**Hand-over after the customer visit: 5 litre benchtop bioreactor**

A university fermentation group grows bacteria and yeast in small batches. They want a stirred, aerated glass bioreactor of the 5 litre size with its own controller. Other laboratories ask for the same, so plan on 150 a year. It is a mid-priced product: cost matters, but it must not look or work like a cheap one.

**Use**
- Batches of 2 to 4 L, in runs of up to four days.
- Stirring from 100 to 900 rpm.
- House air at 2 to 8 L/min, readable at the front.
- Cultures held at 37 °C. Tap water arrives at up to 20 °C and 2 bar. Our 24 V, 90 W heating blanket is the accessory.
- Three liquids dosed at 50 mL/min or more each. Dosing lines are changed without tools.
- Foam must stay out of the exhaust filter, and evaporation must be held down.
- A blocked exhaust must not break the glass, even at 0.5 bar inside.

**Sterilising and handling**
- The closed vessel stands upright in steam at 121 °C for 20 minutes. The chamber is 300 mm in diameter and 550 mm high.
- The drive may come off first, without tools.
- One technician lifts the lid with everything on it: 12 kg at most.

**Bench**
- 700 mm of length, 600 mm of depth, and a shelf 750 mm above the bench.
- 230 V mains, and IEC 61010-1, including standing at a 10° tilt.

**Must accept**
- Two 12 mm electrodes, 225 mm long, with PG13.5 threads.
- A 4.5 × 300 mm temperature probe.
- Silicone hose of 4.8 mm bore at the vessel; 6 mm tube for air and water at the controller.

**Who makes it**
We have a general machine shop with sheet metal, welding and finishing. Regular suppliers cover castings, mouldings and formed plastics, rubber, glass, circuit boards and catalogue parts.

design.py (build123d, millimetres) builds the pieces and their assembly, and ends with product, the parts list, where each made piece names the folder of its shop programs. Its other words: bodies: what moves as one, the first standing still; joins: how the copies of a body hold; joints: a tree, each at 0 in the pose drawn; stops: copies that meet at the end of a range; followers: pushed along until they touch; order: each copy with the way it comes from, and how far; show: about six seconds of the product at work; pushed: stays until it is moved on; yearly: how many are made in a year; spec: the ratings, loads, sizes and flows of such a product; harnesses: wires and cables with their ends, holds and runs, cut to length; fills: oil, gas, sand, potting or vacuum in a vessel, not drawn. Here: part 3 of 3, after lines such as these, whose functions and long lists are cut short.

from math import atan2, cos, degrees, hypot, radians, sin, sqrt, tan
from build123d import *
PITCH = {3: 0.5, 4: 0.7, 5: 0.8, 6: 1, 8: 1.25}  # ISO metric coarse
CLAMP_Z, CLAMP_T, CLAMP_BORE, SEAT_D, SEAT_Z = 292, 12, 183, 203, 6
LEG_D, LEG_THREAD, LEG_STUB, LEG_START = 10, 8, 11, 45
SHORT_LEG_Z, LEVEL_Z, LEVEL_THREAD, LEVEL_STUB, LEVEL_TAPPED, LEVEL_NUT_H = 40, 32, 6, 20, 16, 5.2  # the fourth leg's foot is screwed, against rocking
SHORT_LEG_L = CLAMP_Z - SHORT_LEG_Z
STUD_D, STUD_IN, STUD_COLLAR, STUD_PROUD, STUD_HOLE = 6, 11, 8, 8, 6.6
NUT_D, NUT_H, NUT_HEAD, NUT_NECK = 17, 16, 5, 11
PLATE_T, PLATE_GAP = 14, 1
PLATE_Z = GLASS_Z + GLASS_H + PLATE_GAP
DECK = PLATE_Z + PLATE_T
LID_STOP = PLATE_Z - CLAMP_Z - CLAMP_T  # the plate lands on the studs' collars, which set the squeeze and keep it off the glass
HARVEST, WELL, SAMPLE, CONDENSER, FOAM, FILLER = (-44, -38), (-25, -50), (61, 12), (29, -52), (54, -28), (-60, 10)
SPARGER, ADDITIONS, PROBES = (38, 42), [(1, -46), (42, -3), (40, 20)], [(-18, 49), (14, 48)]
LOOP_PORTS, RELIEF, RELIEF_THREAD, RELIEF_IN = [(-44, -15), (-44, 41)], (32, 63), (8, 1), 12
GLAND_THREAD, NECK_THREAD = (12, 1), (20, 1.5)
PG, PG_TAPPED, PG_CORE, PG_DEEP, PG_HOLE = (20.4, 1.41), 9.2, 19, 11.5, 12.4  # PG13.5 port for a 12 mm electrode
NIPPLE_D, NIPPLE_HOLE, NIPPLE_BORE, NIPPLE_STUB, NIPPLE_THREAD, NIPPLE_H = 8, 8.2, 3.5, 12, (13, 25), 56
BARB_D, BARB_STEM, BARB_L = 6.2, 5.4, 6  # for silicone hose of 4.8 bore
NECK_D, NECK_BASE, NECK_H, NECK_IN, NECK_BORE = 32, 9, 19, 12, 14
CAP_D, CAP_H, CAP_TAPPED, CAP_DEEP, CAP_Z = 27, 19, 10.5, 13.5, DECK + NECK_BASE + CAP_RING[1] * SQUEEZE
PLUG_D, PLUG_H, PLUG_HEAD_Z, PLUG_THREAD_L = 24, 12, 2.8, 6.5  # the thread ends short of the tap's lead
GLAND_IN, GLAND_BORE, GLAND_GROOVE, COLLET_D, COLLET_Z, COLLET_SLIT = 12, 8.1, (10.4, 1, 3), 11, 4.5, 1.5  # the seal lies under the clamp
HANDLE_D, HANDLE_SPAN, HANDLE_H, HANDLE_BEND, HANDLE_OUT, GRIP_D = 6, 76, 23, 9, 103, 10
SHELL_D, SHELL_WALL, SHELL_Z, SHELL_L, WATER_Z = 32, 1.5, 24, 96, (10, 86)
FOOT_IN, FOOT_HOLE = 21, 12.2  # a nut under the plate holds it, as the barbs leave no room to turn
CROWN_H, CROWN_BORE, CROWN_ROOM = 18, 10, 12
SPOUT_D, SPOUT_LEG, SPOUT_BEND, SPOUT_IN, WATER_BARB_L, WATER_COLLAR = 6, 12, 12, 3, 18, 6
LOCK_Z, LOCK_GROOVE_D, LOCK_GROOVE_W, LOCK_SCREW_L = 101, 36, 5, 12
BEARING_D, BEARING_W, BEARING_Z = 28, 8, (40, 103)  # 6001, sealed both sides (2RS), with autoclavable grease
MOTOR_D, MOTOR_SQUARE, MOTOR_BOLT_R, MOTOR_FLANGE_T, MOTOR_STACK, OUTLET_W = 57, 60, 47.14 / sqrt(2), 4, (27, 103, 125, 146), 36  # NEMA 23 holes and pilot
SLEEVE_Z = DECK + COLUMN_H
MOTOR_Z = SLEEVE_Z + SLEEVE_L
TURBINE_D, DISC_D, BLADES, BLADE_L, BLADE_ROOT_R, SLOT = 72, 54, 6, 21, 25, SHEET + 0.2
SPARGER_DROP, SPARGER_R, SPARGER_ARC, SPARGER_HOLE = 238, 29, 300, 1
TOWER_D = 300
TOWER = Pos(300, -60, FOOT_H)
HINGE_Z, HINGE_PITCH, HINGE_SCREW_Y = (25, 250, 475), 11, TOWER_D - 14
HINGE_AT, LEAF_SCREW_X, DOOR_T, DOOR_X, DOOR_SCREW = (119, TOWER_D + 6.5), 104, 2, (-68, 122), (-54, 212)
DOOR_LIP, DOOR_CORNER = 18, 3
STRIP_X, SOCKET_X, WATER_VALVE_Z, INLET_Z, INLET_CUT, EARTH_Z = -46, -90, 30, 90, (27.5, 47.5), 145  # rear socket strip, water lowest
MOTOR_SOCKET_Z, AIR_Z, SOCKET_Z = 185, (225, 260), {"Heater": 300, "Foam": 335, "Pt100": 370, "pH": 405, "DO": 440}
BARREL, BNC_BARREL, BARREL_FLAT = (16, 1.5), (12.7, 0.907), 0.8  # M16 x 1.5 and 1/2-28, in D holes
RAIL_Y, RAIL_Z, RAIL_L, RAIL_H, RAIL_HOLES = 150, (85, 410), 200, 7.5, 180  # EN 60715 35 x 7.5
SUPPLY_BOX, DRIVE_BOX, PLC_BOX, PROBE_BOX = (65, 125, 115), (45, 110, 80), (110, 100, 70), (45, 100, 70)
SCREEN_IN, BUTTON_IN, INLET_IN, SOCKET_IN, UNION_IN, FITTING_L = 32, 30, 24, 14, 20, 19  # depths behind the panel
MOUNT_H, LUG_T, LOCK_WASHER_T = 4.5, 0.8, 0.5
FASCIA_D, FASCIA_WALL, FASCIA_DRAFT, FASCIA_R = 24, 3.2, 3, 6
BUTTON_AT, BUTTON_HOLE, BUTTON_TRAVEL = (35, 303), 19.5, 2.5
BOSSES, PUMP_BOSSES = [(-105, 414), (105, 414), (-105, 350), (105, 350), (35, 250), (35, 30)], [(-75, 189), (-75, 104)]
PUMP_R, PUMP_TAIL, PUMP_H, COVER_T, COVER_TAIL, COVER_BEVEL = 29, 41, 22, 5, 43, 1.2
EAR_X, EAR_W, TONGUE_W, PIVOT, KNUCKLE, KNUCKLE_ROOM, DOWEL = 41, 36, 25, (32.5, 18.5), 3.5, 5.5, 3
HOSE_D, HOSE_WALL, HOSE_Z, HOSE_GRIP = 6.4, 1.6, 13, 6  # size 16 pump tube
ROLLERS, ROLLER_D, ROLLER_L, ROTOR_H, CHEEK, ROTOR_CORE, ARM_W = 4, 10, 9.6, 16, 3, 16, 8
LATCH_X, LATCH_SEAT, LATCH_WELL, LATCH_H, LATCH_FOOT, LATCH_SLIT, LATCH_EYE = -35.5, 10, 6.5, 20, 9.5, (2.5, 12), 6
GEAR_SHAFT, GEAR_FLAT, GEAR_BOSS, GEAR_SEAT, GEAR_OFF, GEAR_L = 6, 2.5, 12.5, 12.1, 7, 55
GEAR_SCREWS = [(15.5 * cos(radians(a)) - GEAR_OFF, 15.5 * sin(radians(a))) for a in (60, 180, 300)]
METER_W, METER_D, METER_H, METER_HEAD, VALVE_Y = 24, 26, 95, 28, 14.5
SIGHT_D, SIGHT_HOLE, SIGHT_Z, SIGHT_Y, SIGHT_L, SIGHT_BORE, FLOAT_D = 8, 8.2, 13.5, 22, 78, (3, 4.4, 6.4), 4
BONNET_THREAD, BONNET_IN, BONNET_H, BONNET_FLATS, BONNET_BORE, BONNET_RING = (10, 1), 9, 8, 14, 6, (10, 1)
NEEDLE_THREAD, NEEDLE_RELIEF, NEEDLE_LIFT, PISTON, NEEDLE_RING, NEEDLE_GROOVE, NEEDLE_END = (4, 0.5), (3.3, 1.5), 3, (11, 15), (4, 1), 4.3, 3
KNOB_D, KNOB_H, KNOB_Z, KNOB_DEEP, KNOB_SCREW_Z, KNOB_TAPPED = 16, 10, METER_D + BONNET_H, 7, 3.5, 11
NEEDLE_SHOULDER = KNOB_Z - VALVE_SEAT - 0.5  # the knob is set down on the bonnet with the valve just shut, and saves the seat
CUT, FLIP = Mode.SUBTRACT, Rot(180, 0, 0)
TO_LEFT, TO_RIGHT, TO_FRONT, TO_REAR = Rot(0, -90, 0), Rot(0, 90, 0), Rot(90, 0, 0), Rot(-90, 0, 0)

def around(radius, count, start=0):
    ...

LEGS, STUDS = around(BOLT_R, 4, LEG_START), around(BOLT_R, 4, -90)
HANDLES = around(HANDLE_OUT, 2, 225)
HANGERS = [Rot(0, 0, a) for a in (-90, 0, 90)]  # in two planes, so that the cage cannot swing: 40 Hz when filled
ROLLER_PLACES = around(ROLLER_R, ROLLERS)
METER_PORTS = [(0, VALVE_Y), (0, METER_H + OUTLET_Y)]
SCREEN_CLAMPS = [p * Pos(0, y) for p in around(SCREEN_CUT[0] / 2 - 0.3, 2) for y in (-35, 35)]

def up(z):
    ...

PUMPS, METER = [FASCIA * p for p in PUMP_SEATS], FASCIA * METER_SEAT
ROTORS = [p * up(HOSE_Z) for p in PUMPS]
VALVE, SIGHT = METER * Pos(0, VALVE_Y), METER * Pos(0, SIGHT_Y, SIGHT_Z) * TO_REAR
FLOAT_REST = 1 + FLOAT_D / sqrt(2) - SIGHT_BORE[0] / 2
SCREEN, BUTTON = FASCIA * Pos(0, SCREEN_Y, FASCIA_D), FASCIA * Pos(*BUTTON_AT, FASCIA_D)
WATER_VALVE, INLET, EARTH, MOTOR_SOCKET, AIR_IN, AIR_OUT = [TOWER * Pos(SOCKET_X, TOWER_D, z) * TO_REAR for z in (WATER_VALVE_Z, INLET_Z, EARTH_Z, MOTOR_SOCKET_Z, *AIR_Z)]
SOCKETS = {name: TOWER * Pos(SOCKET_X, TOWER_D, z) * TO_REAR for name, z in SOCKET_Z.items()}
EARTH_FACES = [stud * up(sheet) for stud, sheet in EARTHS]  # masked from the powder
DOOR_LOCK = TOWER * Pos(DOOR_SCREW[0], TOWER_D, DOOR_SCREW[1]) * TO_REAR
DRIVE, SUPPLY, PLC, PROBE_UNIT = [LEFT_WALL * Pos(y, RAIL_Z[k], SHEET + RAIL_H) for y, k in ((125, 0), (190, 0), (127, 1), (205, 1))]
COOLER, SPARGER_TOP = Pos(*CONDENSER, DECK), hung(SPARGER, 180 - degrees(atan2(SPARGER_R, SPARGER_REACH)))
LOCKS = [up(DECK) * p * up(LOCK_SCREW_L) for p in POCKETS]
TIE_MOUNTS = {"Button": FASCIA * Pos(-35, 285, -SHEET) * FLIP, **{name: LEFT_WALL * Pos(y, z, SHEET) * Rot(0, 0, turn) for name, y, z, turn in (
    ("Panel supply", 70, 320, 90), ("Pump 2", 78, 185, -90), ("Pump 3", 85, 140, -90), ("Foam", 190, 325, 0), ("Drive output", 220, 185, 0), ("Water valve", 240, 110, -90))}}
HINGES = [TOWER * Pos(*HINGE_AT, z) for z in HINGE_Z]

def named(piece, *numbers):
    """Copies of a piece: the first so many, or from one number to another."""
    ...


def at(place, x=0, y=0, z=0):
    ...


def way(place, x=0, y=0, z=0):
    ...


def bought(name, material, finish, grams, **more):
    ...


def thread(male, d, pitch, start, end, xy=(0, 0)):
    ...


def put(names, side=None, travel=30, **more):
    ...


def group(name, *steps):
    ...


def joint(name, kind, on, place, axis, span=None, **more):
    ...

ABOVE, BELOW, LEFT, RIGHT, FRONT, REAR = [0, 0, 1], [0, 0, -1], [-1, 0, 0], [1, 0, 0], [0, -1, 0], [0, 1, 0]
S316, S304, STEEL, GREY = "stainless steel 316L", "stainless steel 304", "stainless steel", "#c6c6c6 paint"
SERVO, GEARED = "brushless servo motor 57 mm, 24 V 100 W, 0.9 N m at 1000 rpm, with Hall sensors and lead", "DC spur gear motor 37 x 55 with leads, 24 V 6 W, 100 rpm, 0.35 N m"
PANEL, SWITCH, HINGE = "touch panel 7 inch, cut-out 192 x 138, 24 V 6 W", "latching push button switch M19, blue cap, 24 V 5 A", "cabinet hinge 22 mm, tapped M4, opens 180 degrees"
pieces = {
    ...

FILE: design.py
    "Bore circlip": bought("bore circlip DIN 472 28 x 1.2, groove 29.4 x 1.3", "stainless spring steel 301", STEEL, 1.8, flexible=True),
    "Thumb screw": bought("knurled thumb screw M4 x 12, low, head 16 x 3.5", "stainless steel 303", STEEL, 6, threads=[thread(True, 4, 0.7, 0, -LOCK_SCREW_L)]),
    "Foam probe": bought("foam electrode 8 x 125, PTFE-insulated 316L, 4 mm socket", S316, STEEL, 30),
    "Motor flange": bought(SERVO, "aluminium", "aluminium", 190),
    "Motor stator": bought(SERVO, "steel", "black paint", 700),
    "Motor end": bought(SERVO, "aluminium", "aluminium", 170),
    "Motor outlet": bought(SERVO, "PA6", "black plastic", 10),
    "Motor shaft": bought(SERVO, "steel", "steel", 280),
    "Gear motor": bought(GEARED, "steel", "zinc steel", 158, threads=[thread(False, 3, 0.5, 0, -4, s) for s in GEAR_SCREWS]),
    "Gear motor shaft": bought(GEARED, "steel", "steel", 7),
    "Pump tube": bought("silicone pump tube size 16, 3.2 x 6.4, with two stops", "silicone", "white rubber", 4, tube=HOSE_D),
    "Rubber foot": bought("rubber foot 25 x 12, screw hole M5, 14 kg", "rubber", "black rubber", 6),
    **{p: bought(HINGE, "zinc", "zinc steel", 14, threads=[{"male": False, "d": 4, "pitch": 0.7, "from": [*a, z], "to": [*b, z]} for z in (-HINGE_PITCH / 2, HINGE_PITCH / 2)])
       for p, a, b in (("Hinge frame", (4.5, HINGE_SCREW_Y - HINGE_AT[1]), (0, HINGE_SCREW_Y - HINGE_AT[1])), ("Hinge leaf", (LEAF_SCREW_X - HINGE_AT[0], -4.5), (LEAF_SCREW_X - HINGE_AT[0], 0)))},
    "Touch panel": bought(PANEL, "PC-ABS V0", "#2d2e31 plastic", 600),
    "Screen": bought(PANEL, "PET", "#e2eaec plastic", 50),
    "Panel clamp": bought("touch panel mounting clip with jack screw", "steel", "zinc steel", 5),
    "Button body": bought(SWITCH, S304, STEEL, 22, threads=[thread(True, 19, 1, 0, -16)]),
    "Button": bought(SWITCH, "PC", "#3579b8 plastic", 3),
    "Button nut": bought("hex lock nut M19x1, 22 across flats", "brass", "nickel", 4, threads=[thread(False, 19, 1, 0, 3)]),
    "Air fitting": bought("push-in pneumatic fitting M5, 6 mm tube, straight, 10 bar", "brass", "nickel", 11, threads=[thread(True, 5, 0.8, 0, -4)]),
    "Tie mount": bought("self-adhesive cable tie mount 19 x 19", "PA6", "white plastic", 1),
    "Earth washer": bought("toothed lock washer DIN 6797 A 4.3", "spring steel", "zinc steel", 0.1),
    "Rail": bought("top-hat rail EN 60715 35 x 7.5, 200 long", "steel", "zinc steel", 70),
    "Power supply": bought("rail power supply 230 V to 24 V 15 A 360 W", "aluminium", "aluminium", 1100),
    "Servo drive": bought("brushless servo drive 24 V 5 A, RS-485, rail mount", "PC V0", "dark grey plastic", 250),
    "PLC": bought("PLC CPU, 14 in, 10 out, 110 wide, 24 V", "PC V0", "light grey plastic", 415),
    "Transmitter": bought("PLC analogue module for pH, DO and Pt100, 45 wide, fed by the PLC's bus", "PC V0", "light grey plastic", 180),
    "Mains inlet": bought("power entry module IEC 60320 C14 with two-pole switch and fuse T3.15 A, 250 V, snap-in", "PA6", "black plastic", 28),
    # No plug fits another socket than its own
    **{p: bought(name, "brass", "nickel", grams, threads=[thread(True, *BARREL, 0, -9)]) for p, name, grams in (
        ("Motor socket", "circular connector M17, 8 pins, panel, with leads, 60 V 7 A", 25), ("Heater socket", "panel socket M12 power, T-coded, 4 poles, with leads, 63 V 12 A", 22),
        ("Foam socket", "panel socket M12, D-coded, 4 poles, with leads, 60 V 4 A", 18), ("Pt100 socket", "panel socket M12, A-coded, 5 poles, with screened lead, 60 V 4 A", 18),
        ("DO socket", "panel socket M12, B-coded, 5 poles, with screened lead, 60 V 4 A", 18),
        ("Water valve", "solenoid valve 2/2 for water, closed at rest, 24 V 4.8 W, 3 bar, push-in 6 mm, panel mount, with leads", 140),
        ("Air inlet", "bulkhead push-in union 6 mm with preset regulator 0.5 bar", 60), ("Air outlet", "bulkhead push-in union 6 mm with check valve", 45))},
    "BNC socket": bought("insulated BNC bulkhead adapter, jack to jack, PTFE dielectric, for the pH electrode", "brass", "nickel", 14, threads=[thread(True, *BNC_BARREL, 0, -9)]),
    "BNC nut": bought("hex lock nut 1/2-28, 16 across flats, 2.8 high", "brass", "nickel", 2, threads=[thread(False, *BNC_BARREL, 0, 2.8)]),
    "Socket nut": bought("hex lock nut M16x1.5, 19 across flats, 2.8 high", "brass", "nickel", 3, threads=[thread(False, *BARREL, 0, 2.8)]),
}
for piece, threads in {
    "Clamp ring": [thread(False, d, PITCH[d], 0, CLAMP_T, at(p)[:2]) for d, places in ((LEG_THREAD, LEGS), (STUD_D, STUDS)) for p in places],
    "Stud": [thread(True, STUD_D, PITCH[STUD_D], *span) for span in ((0, -STUD_IN), (LID_STOP + PLATE_T - 3, LID_STOP + PLATE_T + STUD_PROUD))],
    "Leg": [thread(True, LEG_THREAD, PITCH[LEG_THREAD], 0, LEG_STUB)],
    "Short leg": [thread(True, LEG_THREAD, PITCH[LEG_THREAD], 0, LEG_STUB), thread(False, LEVEL_THREAD, PITCH[LEVEL_THREAD], -SHORT_LEG_L, LEVEL_TAPPED - SHORT_LEG_L)],
    "Levelling foot": [thread(True, LEVEL_THREAD, PITCH[LEVEL_THREAD], 0, LEVEL_STUB)],
    "Headplate": [*[thread(False, *PG, PLATE_T, PLATE_T - PG_TAPPED, p) for p in PROBES], thread(False, *GLAND_THREAD, PLATE_T, 0, FOAM),
                  thread(False, *NECK_THREAD, PLATE_T, 0, FILLER), thread(False, *RELIEF_THREAD, PLATE_T, 0, RELIEF)],
    "Probe plug": [thread(True, *PG, 0, -PLUG_THREAD_L)],
    "Filling neck": [thread(True, *NECK_THREAD, 0, -NECK_IN), thread(True, *NECK_THREAD, NECK_BASE, NECK_H)],
    "Filling cap": [thread(False, *NECK_THREAD, 0, CAP_TAPPED)],
    "Foam gland": [thread(True, *GLAND_THREAD, 0, -GLAND_IN)],
    "Condenser foot": [thread(True, *GLAND_THREAD, -GLAND_IN, -FOOT_IN)],
    "Pump housing": [thread(False, 4, PITCH[4], LATCH_SEAT, 0, (LATCH_X, 0))],
    "Latch stud": [thread(True, 4, PITCH[4], 0, -LATCH_FOOT)],
    "Meter body": [thread(False, *BONNET_THREAD, METER_D, METER_D - BONNET_IN - 1.5, (0, VALVE_Y))],
    "Valve bonnet": [thread(True, *BONNET_THREAD, 0, -BONNET_IN), thread(False, *NEEDLE_THREAD, 1, BONNET_H)],
    "Valve needle": [thread(True, *NEEDLE_THREAD, PISTON[1], NEEDLE_SHOULDER)],
}.items():
    pieces[piece]["threads"] = threads

THREE = (1, 2, 3)
MOTOR = ["Motor flange-1", "Motor stator-1", "Motor end-1", "Motor outlet-1"]
DIP_TUBES = ["Harvest tube-1", "Thermowell-1", "Sample tube-1", "Sparger-1", "Cooling loop-1"]
TUBE_HEADS = ["Port nipple-1", "Well head-1", "Sample nipple-1", "Port nipple-2", "Port nipple-3"]
STRIPS = ["Baffle-1", *named("Hanger baffle", 3)]
bodies = {
    "frame": [],
    "lid": ["Headplate-1", "Lid O-ring-1", *named("Handle", 2), *named("Grip", 2), *named("Handle screw", 4), *named("Port nipple", 7), *named("Small O-ring", 11),
            "Sample nipple-1", "Well head-1", "Relief valve-1", "Gland collet-1", "Displacer-1",
            *named("Port washer", 9), *named("Port nut", 9), *DIP_TUBES, *named("Tube end", 2), *STRIPS, *named("Baffle hoop", 2), *named("Baffle screw", 3),
            "Filling neck-1", "Neck O-ring-1", "Cap O-ring-1", *named("Gland O-ring", 2), "Foam gland-1", "Foam probe-1", "Gland screw-1", "Condenser foot-1", "Condenser nut-1",
            "Condenser core-1", "Condenser shell-1", "Condenser crown-1", "Exhaust spout-1", *named("Water barb", 2), "Bearing housing-1", "Housing O-ring-1",
            *named("Housing screw", 4), "Lip seal-1", *named("Bearing outer ring", 2), "Bearing spacer-1", "Bore circlip-1"],
    "stirrer": ["Shaft-1", "Cross pin-1", "Inner spacer-1", *named("Bearing inner ring", 2), *named("Shaft circlip", 2), *named("Hub", 3), *named("Hub screw", 3),
                *named("Turbine disc", 2), *named("Turbine blade", 12), *named("Foam paddle", 2)],
    "motor": ["Motor sleeve-1", *MOTOR, *named("Motor screw", 4)],
    "drive": ["Motor shaft-1", "Coupling-1", "Coupling screw-1"],
    "cap": ["Filling cap-1", "Inoculation nipple-1"],
    **{f"nut {k}": [f"Hand nut-{k}"] for k in (1, 2, 3, 4)},
    **{f"lock {k}": [f"Thumb screw-{k}"] for k in (1, 2)},
    **{f"plug {k}": [f"Probe plug-{k}", f"Plug O-ring-{k}"] for k in (1, 2)},
    **{f"pump {k}": [f"Gear motor shaft-{k}", f"Pump rotor-{k}", f"Rotor screw-{k}", *named("Roller", 4 * k - 3, 4 * k), *named("Roller pin", 4 * k - 3, 4 * k)] for k in THREE},
    **{f"cover {k}": [f"Pump cover-{k}"] for k in THREE},
    "air": ["Valve needle-1", "Needle O-ring-1", "Air knob-1", "Knob screw-1"],
    "float": ["Float-1"],
    "button": ["Button-1"],
    "door": ["Door-1", *named("Hinge leaf", 3), *named("Hinge screw", 7, 12), "Clinch stud-7", "Earth washer-3", "Earth nut-3"],
    "door screw": ["Door screw-1"],
}

joins = [
    # TIG welds
    *[[a, b, "weld"] for a, b in [
        *[("Guard ring-1", leg) for leg in (*named("Leg", 3), "Short leg-1")], *[(stud, "Clamp ring-1") for stud in named("Stud", 4)],
        *zip(DIP_TUBES, TUBE_HEADS), ("Cooling loop-1", "Port nipple-4"), ("Displacer-1", "Condenser crown-1"), ("Tube end-1", "Thermowell-1"), ("Tube end-2", "Sparger-1"),
        *[(strip, hoop) for strip in STRIPS for hoop in named("Baffle hoop", 2)], *zip(named("Turbine disc", 2), named("Hub", 2)),
        *[(f"Turbine blade-{k + 1}", f"Turbine disc-{k // BLADES + 1}") for k in range(2 * BLADES)], *[(p, "Hub-3") for p in named("Foam paddle", 2)],
        *[(tube, end) for tube in ("Condenser core-1", "Condenser shell-1") for end in ("Condenser foot-1", "Condenser crown-1")],
        ("Exhaust spout-1", "Condenser crown-1"), *[(b, "Condenser shell-1") for b in named("Water barb", 2)], ("Inoculation nipple-1", "Filling cap-1"), ("Chassis-1", "Hood-1")]],
    # Caps, grips and the lid's O-ring are stretched on, and the nuts, studs and standoffs in the sheet are clinched
    # The lip seal and the cover pins' knurls are drawn at their nominal sizes
    *[[a, b, "press"] for a, b in [
        *zip(named("Leg cap", 4), [*named("Leg", 3), "Levelling foot-1"]), *zip(named("Grip", 2), named("Handle", 2)), ("Lid O-ring-1", "Headplate-1"), ("Lip seal-1", "Bearing housing-1"), ("Cross pin-1", "Shaft-1"),
        *[(r, "Shaft-1") for r in named("Bearing inner ring", 2)], *[(f"Roller pin-{k + 1}", f"Pump rotor-{k // ROLLERS + 1}") for k in range(3 * ROLLERS)],
        *zip(named("Cover pin", 3), named("Pump housing", 3)), *[(n, "Hood-1") for n in (*named("Foot nut", 4), "Clinch stud-6")], ("Clinch stud-7", "Door-1"),
        *[(n, "Chassis-1") for n in ("Door nut-1", *named("Clinch stud", 5), *named("Standoff", 4))]]],
    # Solvent cement between like plastics, epoxy on the meter's tube and inserts; the screen comes bonded in its bought panel
    *[[a, b, "glue"] for a, b in [*[(b, "Fascia-1") for b in named("Fascia boss", 6) + named("Pump boss", 2)], *[(m, "Chassis-1") for m in named("Tie mount", 7)],
                                 ("Screen-1", "Touch panel-1"), ("Meter head-1", "Meter body-1"), ("Meter tube-1", "Meter body-1"), ("Port insert-1", "Meter body-1"), ("Port insert-2", "Meter head-1")]],
    # Thread locker; on the bonnet, which a spanner tightens to 1.5 N m, a grade for plastics
    *[[a, b, "glue"] for a, b in [("Coupling screw-1", "Coupling-1"), *zip(named("Rotor screw", 3), named("Pump rotor", 3)), *[(s, "Motor sleeve-1") for s in named("Motor screw", 4)],
                                 *[(f"Pump screw-{k + 1}", f"Gear motor-{k // 3 + 1}") for k in range(9)], ("Valve bonnet-1", "Meter body-1")]],
    # A pump tube is pinched in two slots and hangs on its stops; it is drawn round where the rollers flatten it, and without its tails
    *[[a, b, "clamp"] for a, b in [
        *[(c, "Touch panel-1") for c in named("Panel clamp", 4)], *zip(named("Pump tube", 3), named("Pump housing", 3)), ("Gland collet-1", "Foam probe-1")]],
    *[[a, b, "snap"] for a, b in [("Power supply-1", "Rail-1"), ("Servo drive-1", "Rail-1"), ("PLC-1", "Rail-2"), ("Transmitter-1", "Rail-2"), ("Mains inlet-1", "Chassis-1")]],
    ["Vessel-1", "Cushion-1", "rests"], ["Cushion-1", "Clamp ring-1", "rests"],  # so with the lid off; with it on, the hand nuts clamp both
]

NUT_OFF, LOCK_FREE, LOCK_OFF, CAP_OFF, PLUG_OFF, AIR_OPEN, DOOR_FREE, COVER_OPEN, LID_LIFT, MOTOR_LIFT = 3060, 1800, 5400, 3240, 2340, 2160, 3240, 104, 280, 65
CAP_FREE = 1800
FLOAT_RISE = SIGHT_L - FLOAT_REST - FLOAT_D / 2
joints = [
    *[joint(f"nut {k}", "screw", "frame", at(p, z=DECK), ABOVE, [0, NUT_OFF], pitch=PITCH[STUD_D], comes_out=True) for k, p in enumerate(STUDS, 1)],
    joint("lid", "slide", "frame", [0, 0, DECK], ABOVE, [0, LID_LIFT], loose=True, after={f"nut {k}": NUT_OFF for k in (1, 2, 3, 4)}),
    joint("stirrer", "hinge", "lid", [0, 0, DECK + BEARING_Z[0]], ABOVE),
    joint("motor", "slide", "lid", [0, 0, SLEEVE_Z], ABOVE, [0, MOTOR_LIFT], loose=True, after={"lock 1": LOCK_FREE, "lock 2": LOCK_FREE}),
    joint("drive", "hinge", "motor", [0, 0, MOTOR_Z], ABOVE),
    *[joint(f"lock {k}", "screw", "motor", at(p), way(p, z=1), [0, LOCK_OFF], pitch=PITCH[4], comes_out=True) for k, p in enumerate(LOCKS, 1)],
    joint("cap", "screw", "lid", [*FILLER, CAP_Z], ABOVE, [0, CAP_OFF], pitch=NECK_THREAD[1], comes_out=True),
    *[joint(f"plug {k}", "screw", "lid", [*p, DECK], ABOVE, [0, PLUG_OFF], pitch=PG[1], comes_out=True) for k, p in enumerate(PROBES, 1)],
    *[joint(f"pump {k}", "hinge", "frame", at(p), way(p, z=1)) for k, p in enumerate(PUMPS, 1)],
    *[joint(f"cover {k}", "hinge", "frame", at(p, PIVOT[0], 0, PIVOT[1]), ABOVE, [0, COVER_OPEN], holds_by=[f"Latch stud-{k}", f"Pump cover-{k}"]) for k, p in enumerate(PUMPS, 1)],
    joint("air", "screw", "frame", at(VALVE, z=METER_D), way(VALVE, z=1), [0, AIR_OPEN], pitch=NEEDLE_THREAD[1], holds_by=["Needle O-ring-1", "Valve bonnet-1"]),
    joint("float", "slide", "frame", at(SIGHT, z=FLOAT_REST), ABOVE, [0, FLOAT_RISE], holds_by="load"),
    joint("button", "slide", "frame", at(BUTTON), REAR, [0, BUTTON_TRAVEL]),  # its spring and latch are inside the bought switch
    joint("door screw", "screw", "frame", at(DOOR_LOCK), REAR, [0, DOOR_FREE], pitch=PITCH[4], comes_out=True),
    joint("door", "hinge", "frame", at(HINGES[1]), BELOW, [0, 180], holds_by="hand", after={"door screw": DOOR_FREE}),
]
stops = [
    {"joint": "motor", "at": 0, "between": ["Motor sleeve-1", "Bearing housing-1"]},
    *[{"joint": f"cover {k}", "at": angle, "between": [f"Pump cover-{k}", f"Pump housing-{k}"]} for k in THREE for angle in (0, COVER_OPEN)],
    {"joint": "cap", "at": 0, "between": ["Filling cap-1", "Filling neck-1"]},
    {"joint": "air", "at": 0, "between": ["Air knob-1", "Valve bonnet-1"]},
    {"joint": "air", "at": AIR_OPEN, "between": ["Valve needle-1", "Valve bonnet-1"]},
    {"joint": "float", "at": 0, "between": ["Float-1", "Meter tube-1"]},
    {"joint": "float", "at": FLOAT_RISE, "between": ["Float-1", "Meter head-1"]},
    {"joint": "door", "at": 0, "between": ["Door-1", "Chassis-1"]},
]


def by_door(names, back=0, across=120):
    return put(names, path=[*[[0, back, 0]] * bool(back), [across, 0, 0], [0, TOWER_D, 0]])


def turbine_steps(k):
    return [group(f"turbine {k}", put(f"Hub-{k}"), put(f"Turbine disc-{k}", BELOW),
                  *[put(f"Turbine blade-{BLADES * (k - 1) + n}", way(p, x=1)) for n, p in enumerate(around(0, BLADES, 30), 1)]),
            put(f"@turbine {k}", BELOW, 200), put(f"Hub screw-{k}", LEFT, 8)]


def pump_steps(k):
    out, back = way(PUMPS[k - 1], z=1), way(PUMPS[k - 1], z=-1)
    return [put([f"Gear motor-{k}", f"Gear motor shaft-{k}"], back), put(f"Pump housing-{k}", out), put(named("Pump screw", 3 * k - 2, 3 * k), out),
            put(f"@rotor {k}", out), put(f"Pump tube-{k}", out), put(f"Pump cover-{k}", out), put(f"Cover pin-{k}", ABOVE, 38), put(f"Latch stud-{k}", out)]


order = [
    put("Clamp ring-1"), put([*named("Leg", 3), "Short leg-1"], BELOW), put("Guard ring-1", BELOW, 90),
    group("levelling foot", put("Levelling foot-1"), put("Lock nut-1", ABOVE)),
    put("@levelling foot", BELOW), put(named("Leg cap", 4), BELOW), put(named("Stud", 4), ABOVE),
    put("Cushion-1", ABOVE, 60), put("Vessel-1", ABOVE, 330),
    group("harvest", put("Port nipple-1"), put("Harvest tube-1", BELOW)),
    group("well", put("Well head-1"), put("Thermowell-1", BELOW), put("Tube end-1", BELOW)),
    group("sample", put("Sample nipple-1"), put("Sample tube-1", BELOW)),
    group("sparger", put("Port nipple-2"), put("Sparger-1", BELOW), put("Tube end-2", BELOW)),
    group("loop", put("Cooling loop-1"), put(named("Port nipple", 3, 4), ABOVE)),
    group("cage", put("Baffle-1"), put(named("Baffle hoop", 2), LEFT, 10), *[put(f"Hanger baffle-{k}", way(h, x=-1), 10) for k, h in enumerate(HANGERS, 1)]),
    group("breaker", put("Hub-3"), put(named("Foam paddle", 2), ABOVE)),
    *[turbine_steps(k)[0] for k in (1, 2)],
    group("condenser", put("Condenser crown-1"), put("Displacer-1", BELOW), put("Condenser core-1", BELOW, 100), put("Condenser foot-1", BELOW), put("Condenser shell-1", BELOW, 140),
          put("Exhaust spout-1", ABOVE), put(named("Water barb", 2), FRONT)),
    group("filler", put("Filling cap-1"), put("Inoculation nipple-1", ABOVE)),
    *[group(f"handle {k}", put(f"Handle-{k}"), put(f"Grip-{k}", along=f"Handle-{k}")) for k in (1, 2)],
    group("spindle", put("Shaft-1"), put(["Bearing inner ring-1", "Bearing outer ring-1"], BELOW, 310), put("Shaft circlip-1", BELOW, 300), put("Inner spacer-1", ABOVE, 100), put("Bearing spacer-1", ABOVE, 100),
          put(["Bearing inner ring-2", "Bearing outer ring-2"], ABOVE, 40), put("Shaft circlip-2", ABOVE), put("Cross pin-1", LEFT)),
    group("column", put("Bearing housing-1"), put("Lip seal-1", BELOW), put("@spindle", ABOVE, 380), put("Bore circlip-1", ABOVE)),
    group("head", put("Headplate-1"), put("Lid O-ring-1", BELOW), put(named("Small O-ring", 9), BELOW), put(named("Port nipple", 5, 7), BELOW, 70),
          put(named("Port washer", 5, 7), ABOVE, 50), put(named("Port nut", 5, 7), ABOVE, 50),
          put("Housing O-ring-1", ABOVE), put("@column", ABOVE, 300), put(named("Housing screw", 4), ABOVE),
          put("@breaker", BELOW, 220), put("Hub screw-3", LEFT, 8), *turbine_steps(2)[1:], *turbine_steps(1)[1:],
          *[put(f"@{tube}", BELOW, 70) for tube in ("loop", "sparger", "harvest", "well", "sample")], *[put(named(p, 4) + named(p, 8, 9), ABOVE, 50) for p in ("Port washer", "Port nut")],
          put("Small O-ring-11", ABOVE), put("Relief valve-1", ABOVE),
          put("Gland O-ring-1", ABOVE), put("@condenser", ABOVE), put("Condenser nut-1", BELOW, 10),
          put("@cage", BELOW, 290), put(named("Baffle screw", 3), BELOW, 15), put("@handle 1", ABOVE), put("@handle 2", ABOVE), put(named("Handle screw", 4), BELOW),
          put(["Neck O-ring-1", "Gland O-ring-2", *named("Plug O-ring", 2)], ABOVE), put(["Filling neck-1", "Foam gland-1", *named("Probe plug", 2)], ABOVE),
          put(["Cap O-ring-1", "Small O-ring-10"], ABOVE), put("@filler", ABOVE), put("Gland collet-1", ABOVE), put("Foam probe-1", ABOVE, 100), put("Gland screw-1", RIGHT, 10)),
    put("@head", ABOVE, 310), put(named("Hand nut", 4), ABOVE),
    group("motor", put([*MOTOR, "Motor shaft-1"]), put("Coupling-1", BELOW), put("Coupling screw-1", FRONT), put("Motor sleeve-1", BELOW, 60),
          put(named("Motor screw", 4), ABOVE, 15)),
    put("@motor", ABOVE, 100), put("Thumb screw-1", LEFT), put("Thumb screw-2", FRONT),
    # A rotor's set screw is only started here, and is tightened on the shaft with a key between the arms
    *[group(f"rotor {k}", put(f"Pump rotor-{k}"), *[put(f"Roller-{4 * k - 3 + n}", way(ROTORS[k - 1] * p, x=1)) for n, p in enumerate(ROLLER_PLACES)],
            put(named("Roller pin", 4 * k - 3, 4 * k), way(ROTORS[k - 1], z=1)), put(f"Rotor screw-{k}", way(ROTORS[k - 1], 1, 1))) for k in THREE],
    group("valve", put("Valve needle-1"), put("Needle O-ring-1", way(VALVE, z=-1)), put("Valve bonnet-1", way(VALVE, z=1)), put("Air knob-1", way(VALVE, z=1)), put("Knob screw-1", BELOW)),
    group("meter", put("Meter body-1"), put("Meter tube-1", ABOVE, 90), put("Float-1", ABOVE, 90), put("Meter head-1", ABOVE), put("Bonnet O-ring-1", way(VALVE, z=1)),
          put("@valve", way(VALVE, z=1)), put(named("Port insert", 2), way(METER, z=-1)), put(named("Air fitting", 2), way(METER, z=-1))),
    group("front", put("Fascia-1"), put(named("Fascia boss", 6) + named("Pump boss", 2), REAR), put(["Button body-1", "Button-1"], FRONT, 40), put("Button nut-1", REAR, 40),
          put(["Touch panel-1", "Screen-1"], FRONT, 40), *[put(f"Panel clamp-{k}", path=[way(SCREEN * p, x=4), [0, 30, 0]]) for k, p in enumerate(SCREEN_CLAMPS, 1)],
          put("@meter", way(METER, z=1)), put(named("Meter screw", 2), way(METER, z=-1)), *[step for k in THREE for step in pump_steps(k)]),
    # Earth washers and nuts come off again when the wiring's ring lugs go under them
    group("door", put("Door-1"), put("Clinch stud-7", REAR), put("Earth washer-3", FRONT), put("Earth nut-3", FRONT),
          put([*named("Hinge frame", 3), *named("Hinge leaf", 3)], REAR, 40), put(named("Hinge screw", 7, 12), FRONT)),
    group("hood", put("Hood-1"), put("Clinch stud-6", RIGHT), put(named("Foot nut", 4), ABOVE)),
    group("tower", put("Chassis-1"), put([*named("Clinch stud", 4), *named("Standoff", 4)], LEFT), put("Clinch stud-5", REAR), put("Door nut-1", FRONT),
          put("@hood", RIGHT, 260), put(named("Rubber foot", 4), BELOW), put(named("Foot screw", 4), BELOW),
          put("@front", FRONT, 80), *[by_door(f"Fascia screw-{k}", 30, -x) for k, (x, _) in enumerate(BOSSES + PUMP_BOSSES, 1)],
          by_door("Earth washer-1", -15), by_door("Earth nut-1", -15), by_door("Earth washer-2", across=-60), by_door("Earth nut-2", across=-60),
          put(["Mains inlet-1", "Motor socket-1", "Air inlet-1", "Air outlet-1", "Water valve-1", *[f"{p} socket-1" for p in ("Heater", "Foam", "Pt100", "BNC", "DO")]], REAR),
          by_door([*named("Socket nut", 8), "BNC nut-1"], -25),
          by_door("Tie mount-1", 20, 40), by_door(named("Tie mount", 2, 7)),
          *map(by_door, ["Interface board-1", named("Board screw", 4), named("Rail", 2), named("Rail nut", 4), "Servo drive-1", "PLC-1"]), by_door("Power supply-1", across=90), by_door("Transmitter-1"),
          put("@door", REAR, 60), put(named("Hinge screw", 6), RIGHT), put("Door screw-1", REAR)),
    put("@tower", RIGHT, 100),
]


def header(ref, **more):
    return {"board": "Interface board-1", "ref": ref, "keyed": "numbered wire markers", **more}


def terminal(copy, by, place, **more):
    """The wires leave along the place's z."""
    return {"on": copy, "by": by, "at": at(place), "out": way(place, z=1), "row": way(place, x=1), **more}


def earth_ring(k, out):
    return {"on": f"Clinch stud-{k + 5}", "by": "ring M4", "at": at(EARTH_FACES[k]), "out": out, "row": way(EARTH_FACES[k], z=1)}


def leads(copy, socket):
    """Sockets come with their wires, so that no socket is soldered in the cabinet."""
    return terminal(copy, "lead", socket * FLIP * up(SOCKET_IN))


def transmitter(name, by, **more):
    return terminal("Transmitter-1", by, PROBE_UNIT * Pos(-12, SOCKET_Z[name] - RAIL_Z[1], PROBE_BOX[2]), **more)


def harness(name, start, end, run, wires=(), cable=None, after="Transmitter-1", **more):
    """From one end to the other; a wire is its net, two pins, size and amps."""
    ties = {"tie": {"tie": f"Tie mount-{k}", "at": at(p, z=MOUNT_H + 3), "along": way(p, x=1)} for k, (tied, p) in enumerate(TIE_MOUNTS.items(), 1) if tied == name}
    return {"name": name, "after": after, "ends": {"a": start, "b": end}, "holds": ties, "runs": [{"via": ["a", *run, "b"], **more}],
            "wires": [[net, f"a.{p}", f"b.{q}", size, amps] for net, p, q, size, amps in wires], "cables": [{"from": "a", "to": "b", **cable}] if cable else []}


def pair(plus, minus, gauge, amps, pin=2):
    return [(plus, 1, 1, f"AWG{gauge} red", amps), (minus, pin, 2, f"AWG{gauge} black", amps)]


def cored(kind, d, cores):
    return {"kind": kind, "d": d, "cores": [[net, str(k), str(k), colour, amps] for k, (net, colour, amps) in enumerate(cores, 1)]}


MOTOR_CORES = [("U", "brown", 5), ("V", "black", 5), ("W", "grey", 5), *[(net, colour, 0.02) for net, colour in (
    ("+5V", "red"), ("0V", "blue"), ("HALL_A", "yellow"), ("HALL_B", "green"), ("HALL_C", "white"))]]
PLC_CORES = [("FOAM", "yellow", 0.01), ("GND", "black", 0.3), ("+24V_F", "red", 0.3), *[(f"{n}_ON", "blue", 0.01) for n in ("PUMP1", "PUMP2", "PUMP3", "COOL", "HEAT")]]
PATCH, AIR_HOSE = {"kind": "Cat6", "d": 4}, {"kind": "PU hose 6x4", "d": 6}
SUPPLY_FACE, DRIVE_FACE, PLC_FACE, SCREEN_BACK = SUPPLY * up(SUPPLY_BOX[2]), DRIVE * up(DRIVE_BOX[2]), PLC * up(PLC_BOX[2]), SCREEN * FLIP * up(SCREEN_IN)
harnesses = [
    {"name": "Mains", "after": "Transmitter-1",
     "ends": {"inlet": terminal("Mains inlet-1", "spade 4.8", INLET * FLIP * up(INLET_IN), pitch=9), "supply": terminal("Power supply-1", "ferrule", SUPPLY_FACE * Pos(10, -45), pitch=6),
              "earth": earth_ring(0, RIGHT)},
     "holds": {"fork": {"at": at(TOWER, -25, 248, INLET_Z), "along": RIGHT}},
     "runs": [{"via": ["inlet", 80, "fork"], "cover": "sleeve"}, ["earth", 115, "fork"], {"via": ["fork", 135, at(TOWER, 32, 228, 60), "supply"], "cover": "sleeve"}],
     "wires": [["L", "inlet.1", "supply.1", "0.75 mm2 brown", 1.3], ["N", "inlet.3", "supply.2", "0.75 mm2 blue", 1.3],
               ["PE", "inlet.2", "earth.1", "0.75 mm2 green-yellow"], ["PE", "earth.1", "supply.3", "0.75 mm2 green-yellow"]]},
    harness("Door earth", earth_ring(1, ABOVE), earth_ring(2, BELOW), [140], [("PE", 1, 1, "1.5 mm2 green-yellow flex", 0)], after="@door"),
    harness("24 V", header("J1"), terminal("Power supply-1", "ferrule", SUPPLY * Pos(0, SUPPLY_BOX[1] / 2, 90) * TO_REAR, pitch=6), [115], pair("VIN", "GND", 14, 10.3)),
    harness("Drive supply", header("J3"), terminal("Servo drive-1", "pluggable 5.08 2", DRIVE * Pos(0, DRIVE_BOX[1] / 2, 45) * TO_REAR), [100], pair("+24V_DRIVE", "GND", 16, 5, 3)),
    harness("Button", header("J2"), terminal("Button body-1", "solder", BUTTON * FLIP * up(BUTTON_IN), pitch=6), [145, "tie", 85], pair("COIL", "GND", 24, 0.02), cover="twisted"),
    harness("Panel supply", header("J4"), terminal("Touch panel-1", "pluggable 5.08 2", SCREEN_BACK * Pos(-60, 58)), [95, "tie", 110], pair("+24V_F", "GND", 22, 0.25, 3), cover="twisted"),
    harness("PLC", header("J5"), terminal("PLC-1", "pluggable 3.81 8", PLC * Pos(20, -PLC_BOX[1] / 2, 55) * TO_FRONT), [90],
            [(net, k, k, f"AWG24 {colour}", amps) for k, (net, colour, amps) in enumerate(PLC_CORES, 1)]),

    *[harness(f"Pump {k}", header(f"J{k + 5}"), terminal(f"Gear motor-{k}", "lead", p * FLIP * Pos(-GEAR_OFF, 0, FASCIA_WALL + GEAR_L)), run,
              pair("+24V_P", f"PUMP{k}", 24, 0.25), cover="twisted") for k, p, run in zip(THREE, PUMPS, ([115], [120, "tie", 100], [148, "tie", 130]))],
    harness("Water valve", header("J9", fitted_in_place=True), leads("Water valve-1", WATER_VALVE), [195, "tie", 120], pair("+24V_P", "COOL", 24, 0.2), cover="sleeve"),
    harness("Heater", header("J10", fitted_in_place=True), leads("Heater socket-1", SOCKETS["Heater"]), [125],
            [*pair("+24V_HEAT", "HEAT", 18, 3.8), ("LIMIT", 3, 3, "AWG18 white", 0.02), ("GND", 4, 4, "AWG18 blue", 0.02)]),
    harness("Foam", header("J11", fitted_in_place=True), leads("Foam socket-1", SOCKETS["Foam"]), [140, "tie", 105], pair("PROBE", "GND", 24, 0.005), cover="twisted"),
    *[harness(name, transmitter(name, "pluggable 3.81 5", keyed="coding pins", fitted_in_place=True), leads(f"{name} socket-1", SOCKETS[name]), [150],
              cable=cored("5x0.14 screened cable", 3.6, [*[(f"{name}_{n}", colour, 0.001) for n, colour in enumerate(("brown", "white", "blue", "black"), 1)], ("SCREEN", "grey", 0)]))
      for name in ("Pt100", "DO")],
    harness("pH", transmitter("pH", "BNC"), terminal("BNC socket-1", "BNC", SOCKETS["pH"] * FLIP * up(UNION_IN)), [170], cable={"kind": "low-noise coax", "d": 3}),
    harness("Panel link", terminal("PLC-1", "RJ45", PLC_FACE * Pos(-20, 10)), terminal("Touch panel-1", "RJ45", SCREEN_BACK * Pos(50, 40)), [150], cable=PATCH),
    harness("Drive link", terminal("PLC-1", "RJ45", PLC_FACE * Pos(-20, -30)), terminal("Servo drive-1", "RJ45", DRIVE_FACE * Pos(-8, -10)), [400], cable=PATCH),
    harness("Drive output", terminal("Servo drive-1", "pluggable 3.81 8", DRIVE_FACE * Pos(0, 40), fitted_in_place=True), leads("Motor socket-1", MOTOR_SOCKET), [175, "tie", 75],
            [(net, k, k, f"AWG20 {colour}", amps) for k, (net, colour, amps) in enumerate(MOTOR_CORES, 1)], cover="braid"),
    *[harness(name, terminal(f"{name}-1", "fitting", union * FLIP * up(UNION_IN)), terminal(f"Air fitting-{k + 1}", "fitting", METER * Pos(METER_PORTS[k]) * FLIP * up(FITTING_L)), [length], cable=AIR_HOSE)
      for k, (name, union, length) in enumerate((("Air inlet", AIR_IN, 365), ("Air outlet", AIR_OUT, 355)))],
    harness("Motor lead", terminal("Motor outlet-1", "lead", Pos(MOTOR_D / 2 + 2, OUTLET_W / 2, MOTOR_Z + MOTOR_STACK[2] + 10) * TO_REAR), terminal("Motor socket-1", "M17 8", MOTOR_SOCKET * up(SOCKET_IN)),
            [1300, [5, 150, 480], [0, 170, 150], [40, 300, 4], [170, 420, 4]], cable=cored("8x0.5 grey flex cable", 7, MOTOR_CORES), after="@tower"),
]


def act(name, moved, end, grip, place, hold, by, curve):
    return {"act": name, "joint": moved, "from": 0, "to": end, "grip": grip, "at": place, "hold": hold, "by": by, "curve": curve, "source": "worked"}


acts = [
    act("loosen the motor's thumb screw", "lock 1", LOCK_FREE, "Thumb screw-1", at(LOCKS[0], z=2), "Motor sleeve-1", [["Thumb screw-1", "Bearing housing-1"]], [[0, 150], [20, 5], [LOCK_FREE, 3]]),
    act("lift", "motor", MOTOR_LIFT, "Motor stator-1", [0, 0, MOTOR_Z + 65], "Headplate-1", [], [[0, 17], [MOTOR_LIFT, 17]]),
    act("undo a hand nut", "nut 1", NUT_OFF, "Hand nut-1", at(STUDS[0], z=DECK + NUT_H - 2), "Headplate-1", [["Hand nut-1", "Headplate-1"]], [[0, 350], [180, 120], [360, 5], [NUT_OFF, 3]]),
    act("lift", "lid", LID_LIFT, "Grip-1", at(HANDLES[0], z=DECK + HANDLE_H), "Clamp ring-1", [], [[0, 90], [LID_LIFT, 90]]),
    act("unscrew a probe plug", "plug 1", PLUG_OFF, "Probe plug-1", [*PROBES[0], DECK + PLUG_H / 2], "Headplate-1", [["Plug O-ring-1", "Headplate-1"]], [[0, 450], [130, 10], [PLUG_OFF, 5]]),
    {"act": "put in an electrode", "mate": "electrode 12", "hold": "Headplate-1", "at": [*PROBES[0], DECK], "curve": [[0, 1], [225, 1]], "source": "worked"},
    act("screw cap", "cap", CAP_FREE, "Filling cap-1", [*FILLER, CAP_Z + CAP_H - 4], "Headplate-1", [["Filling cap-1", "Cap O-ring-1"]], [[0, 600], [145, 10], [CAP_FREE, 5]]),
    {"act": "hose on barb", "mate": "silicone hose 4.8 x 8", "hold": "Headplate-1", "at": [*SPARGER, PLATE_Z + NIPPLE_H], "curve": [[0, 0], [BARB_L, 20], [20, 25]], "source": "worked"},
    act("open a pump cover", "cover 1", COVER_OPEN, "Pump cover-1", at(PUMPS[0], 1 - COVER_TAIL, 0, PUMP_H), "Chassis-1", [["Latch stud-1", "Pump cover-1"]], [[0, 0], [0.4, 15], [1, 2], [3, 0.1], [COVER_OPEN, 0.1]]),
    act("key press", "button", BUTTON_TRAVEL, "Button-1", at(BUTTON, z=2.8), "Chassis-1", ["the spring and latch of the bought switch"], [[0, 1.5], [BUTTON_TRAVEL, 4.5]]),
    act("set the air flow", "air", AIR_OPEN, "Air knob-1", at(VALVE, z=KNOB_Z + KNOB_H / 2), "Chassis-1", [["Needle O-ring-1", "Valve bonnet-1"]], [[0, 40], [15, 15], [AIR_OPEN, 15]]),
    act("swing the service panel open", "door", 180, "Door-1", at(TOWER, DOOR_X[0] + 1, TOWER_D + DOOR_LIP - 5, EARTH_Z), "Chassis-1", ["the friction of the bought hinges"], [[0, 1], [180, 0.5]]),
]
spec = {
    "size": [None, None, MOTOR_Z + MOTOR_STACK[3]], "volts": 230, "watts": 280, "rpm": 1000, "range_c": [5, 121], "meets": ["water", "ethanol", "autoclave"],
    "mates": [["Headplate-1", "PG13.5 port"], ["Headplate-1", "electrode 12 hole"], ["Probe plug-1", "PG13.5 fitting"], ["Foam probe-1", "4 mm socket"]],
    "wetted": ["Vessel-1", "Headplate-1", "Lid O-ring-1", "Small O-ring-1", "Port nipple-1", *DIP_TUBES, "Baffle-1", "Hanger baffle-1", "Baffle hoop-1", "Shaft-1", "Lip seal-1", "Hub-1",
               "Turbine disc-1", "Turbine blade-1", "Foam paddle-1", "Foam probe-1", "Probe plug-1", "Filling neck-1", "Filling cap-1", "Condenser foot-1", "Condenser core-1",
               "Condenser nut-1", "Bearing housing-1", "Hub screw-1", "Baffle screw-1", "Tube end-1", "Foam gland-1", "Inoculation nipple-1",
               "Sample nipple-1", "Well head-1", "Displacer-1", "Relief valve-1", *[f"{p} O-ring-1" for p in ("Plug", "Neck", "Cap", "Gland", "Housing")]],
    "work": [{"drive": "drive", "by": "motor", "out": "stirrer", "travel": 360, "newtons": 500, "rated": 900}],  # two gassed turbines at 1000 rpm
    "loads": [{"joint": "stirrer", "newton_metres": 0.9}, {"in": "Vessel-1", "bar": 0.5}, {"in": "Condenser shell-1", "bar": 2}, {"in": "Cooling loop-1", "bar": 2}],
    "flows": [{"of": "air", "bar": 0.5, "in": at(METER, *METER_PORTS[0], -10), "out": at(METER, *METER_PORTS[1], -10), "open": {"air": AIR_OPEN, "float": 50}, "shut": {"air": 0}, "bore": 0.3},
              {"of": "air", "bar": 0.1, "in": [*SPARGER, PLATE_Z + NIPPLE_H - 2], "bore": SPARGER_HOLE,
               "out": at(COOLER, 0, 2 - SPOUT_LEG - SPOUT_BEND, SHELL_Z + SHELL_L + CROWN_H - SPOUT_IN + SPOUT_LEG + SPOUT_BEND)},
              {"of": "water", "bar": 2, "bore": 3, **{mouth: at(COOLER, 0, 2 - SHELL_D / 2 - WATER_BARB_L, SHELL_Z + z) for mouth, z in zip(("in", "out"), WATER_Z)}},
              {"of": "water", "bar": 2, "bore": 3, **{mouth: [*port, PLATE_Z + NIPPLE_H - 2] for mouth, port in zip(("in", "out"), LOOP_PORTS)}}],
    "acts": acts,
}

product = {
    "name": "Benchtop glass bioreactor, 5 L, with control tower",
    "yearly": 150,
    "pieces": pieces, "bodies": bodies, "joins": joins, "joints": joints, "stops": stops, "order": order, "harnesses": harnesses, "spec": spec,
    # The coupling's teeth carry the cross pin round at 1 to 1; nothing turns between them
    "followers": [{"joint": "stirrer", "between": ["Cross pin-1", "Coupling-1"], "pushed": True}],
    "fills": [{"in": "Vessel-1", "of": "water", "litres": 3}],
    "show": [{"move": {"cover 1": 100}, "seconds": 0.8}, {"move": {"cover 1": 0}, "seconds": 0.8}, {"move": {"button": BUTTON_TRAVEL}, "seconds": 0.4},
             {"move": {"air": 1080, "float": 40}, "seconds": 1}, {"move": {"drive": 1440, "pump 1": 360, "pump 2": 360, "pump 3": 360}, "seconds": 3, "steady": True}],
}
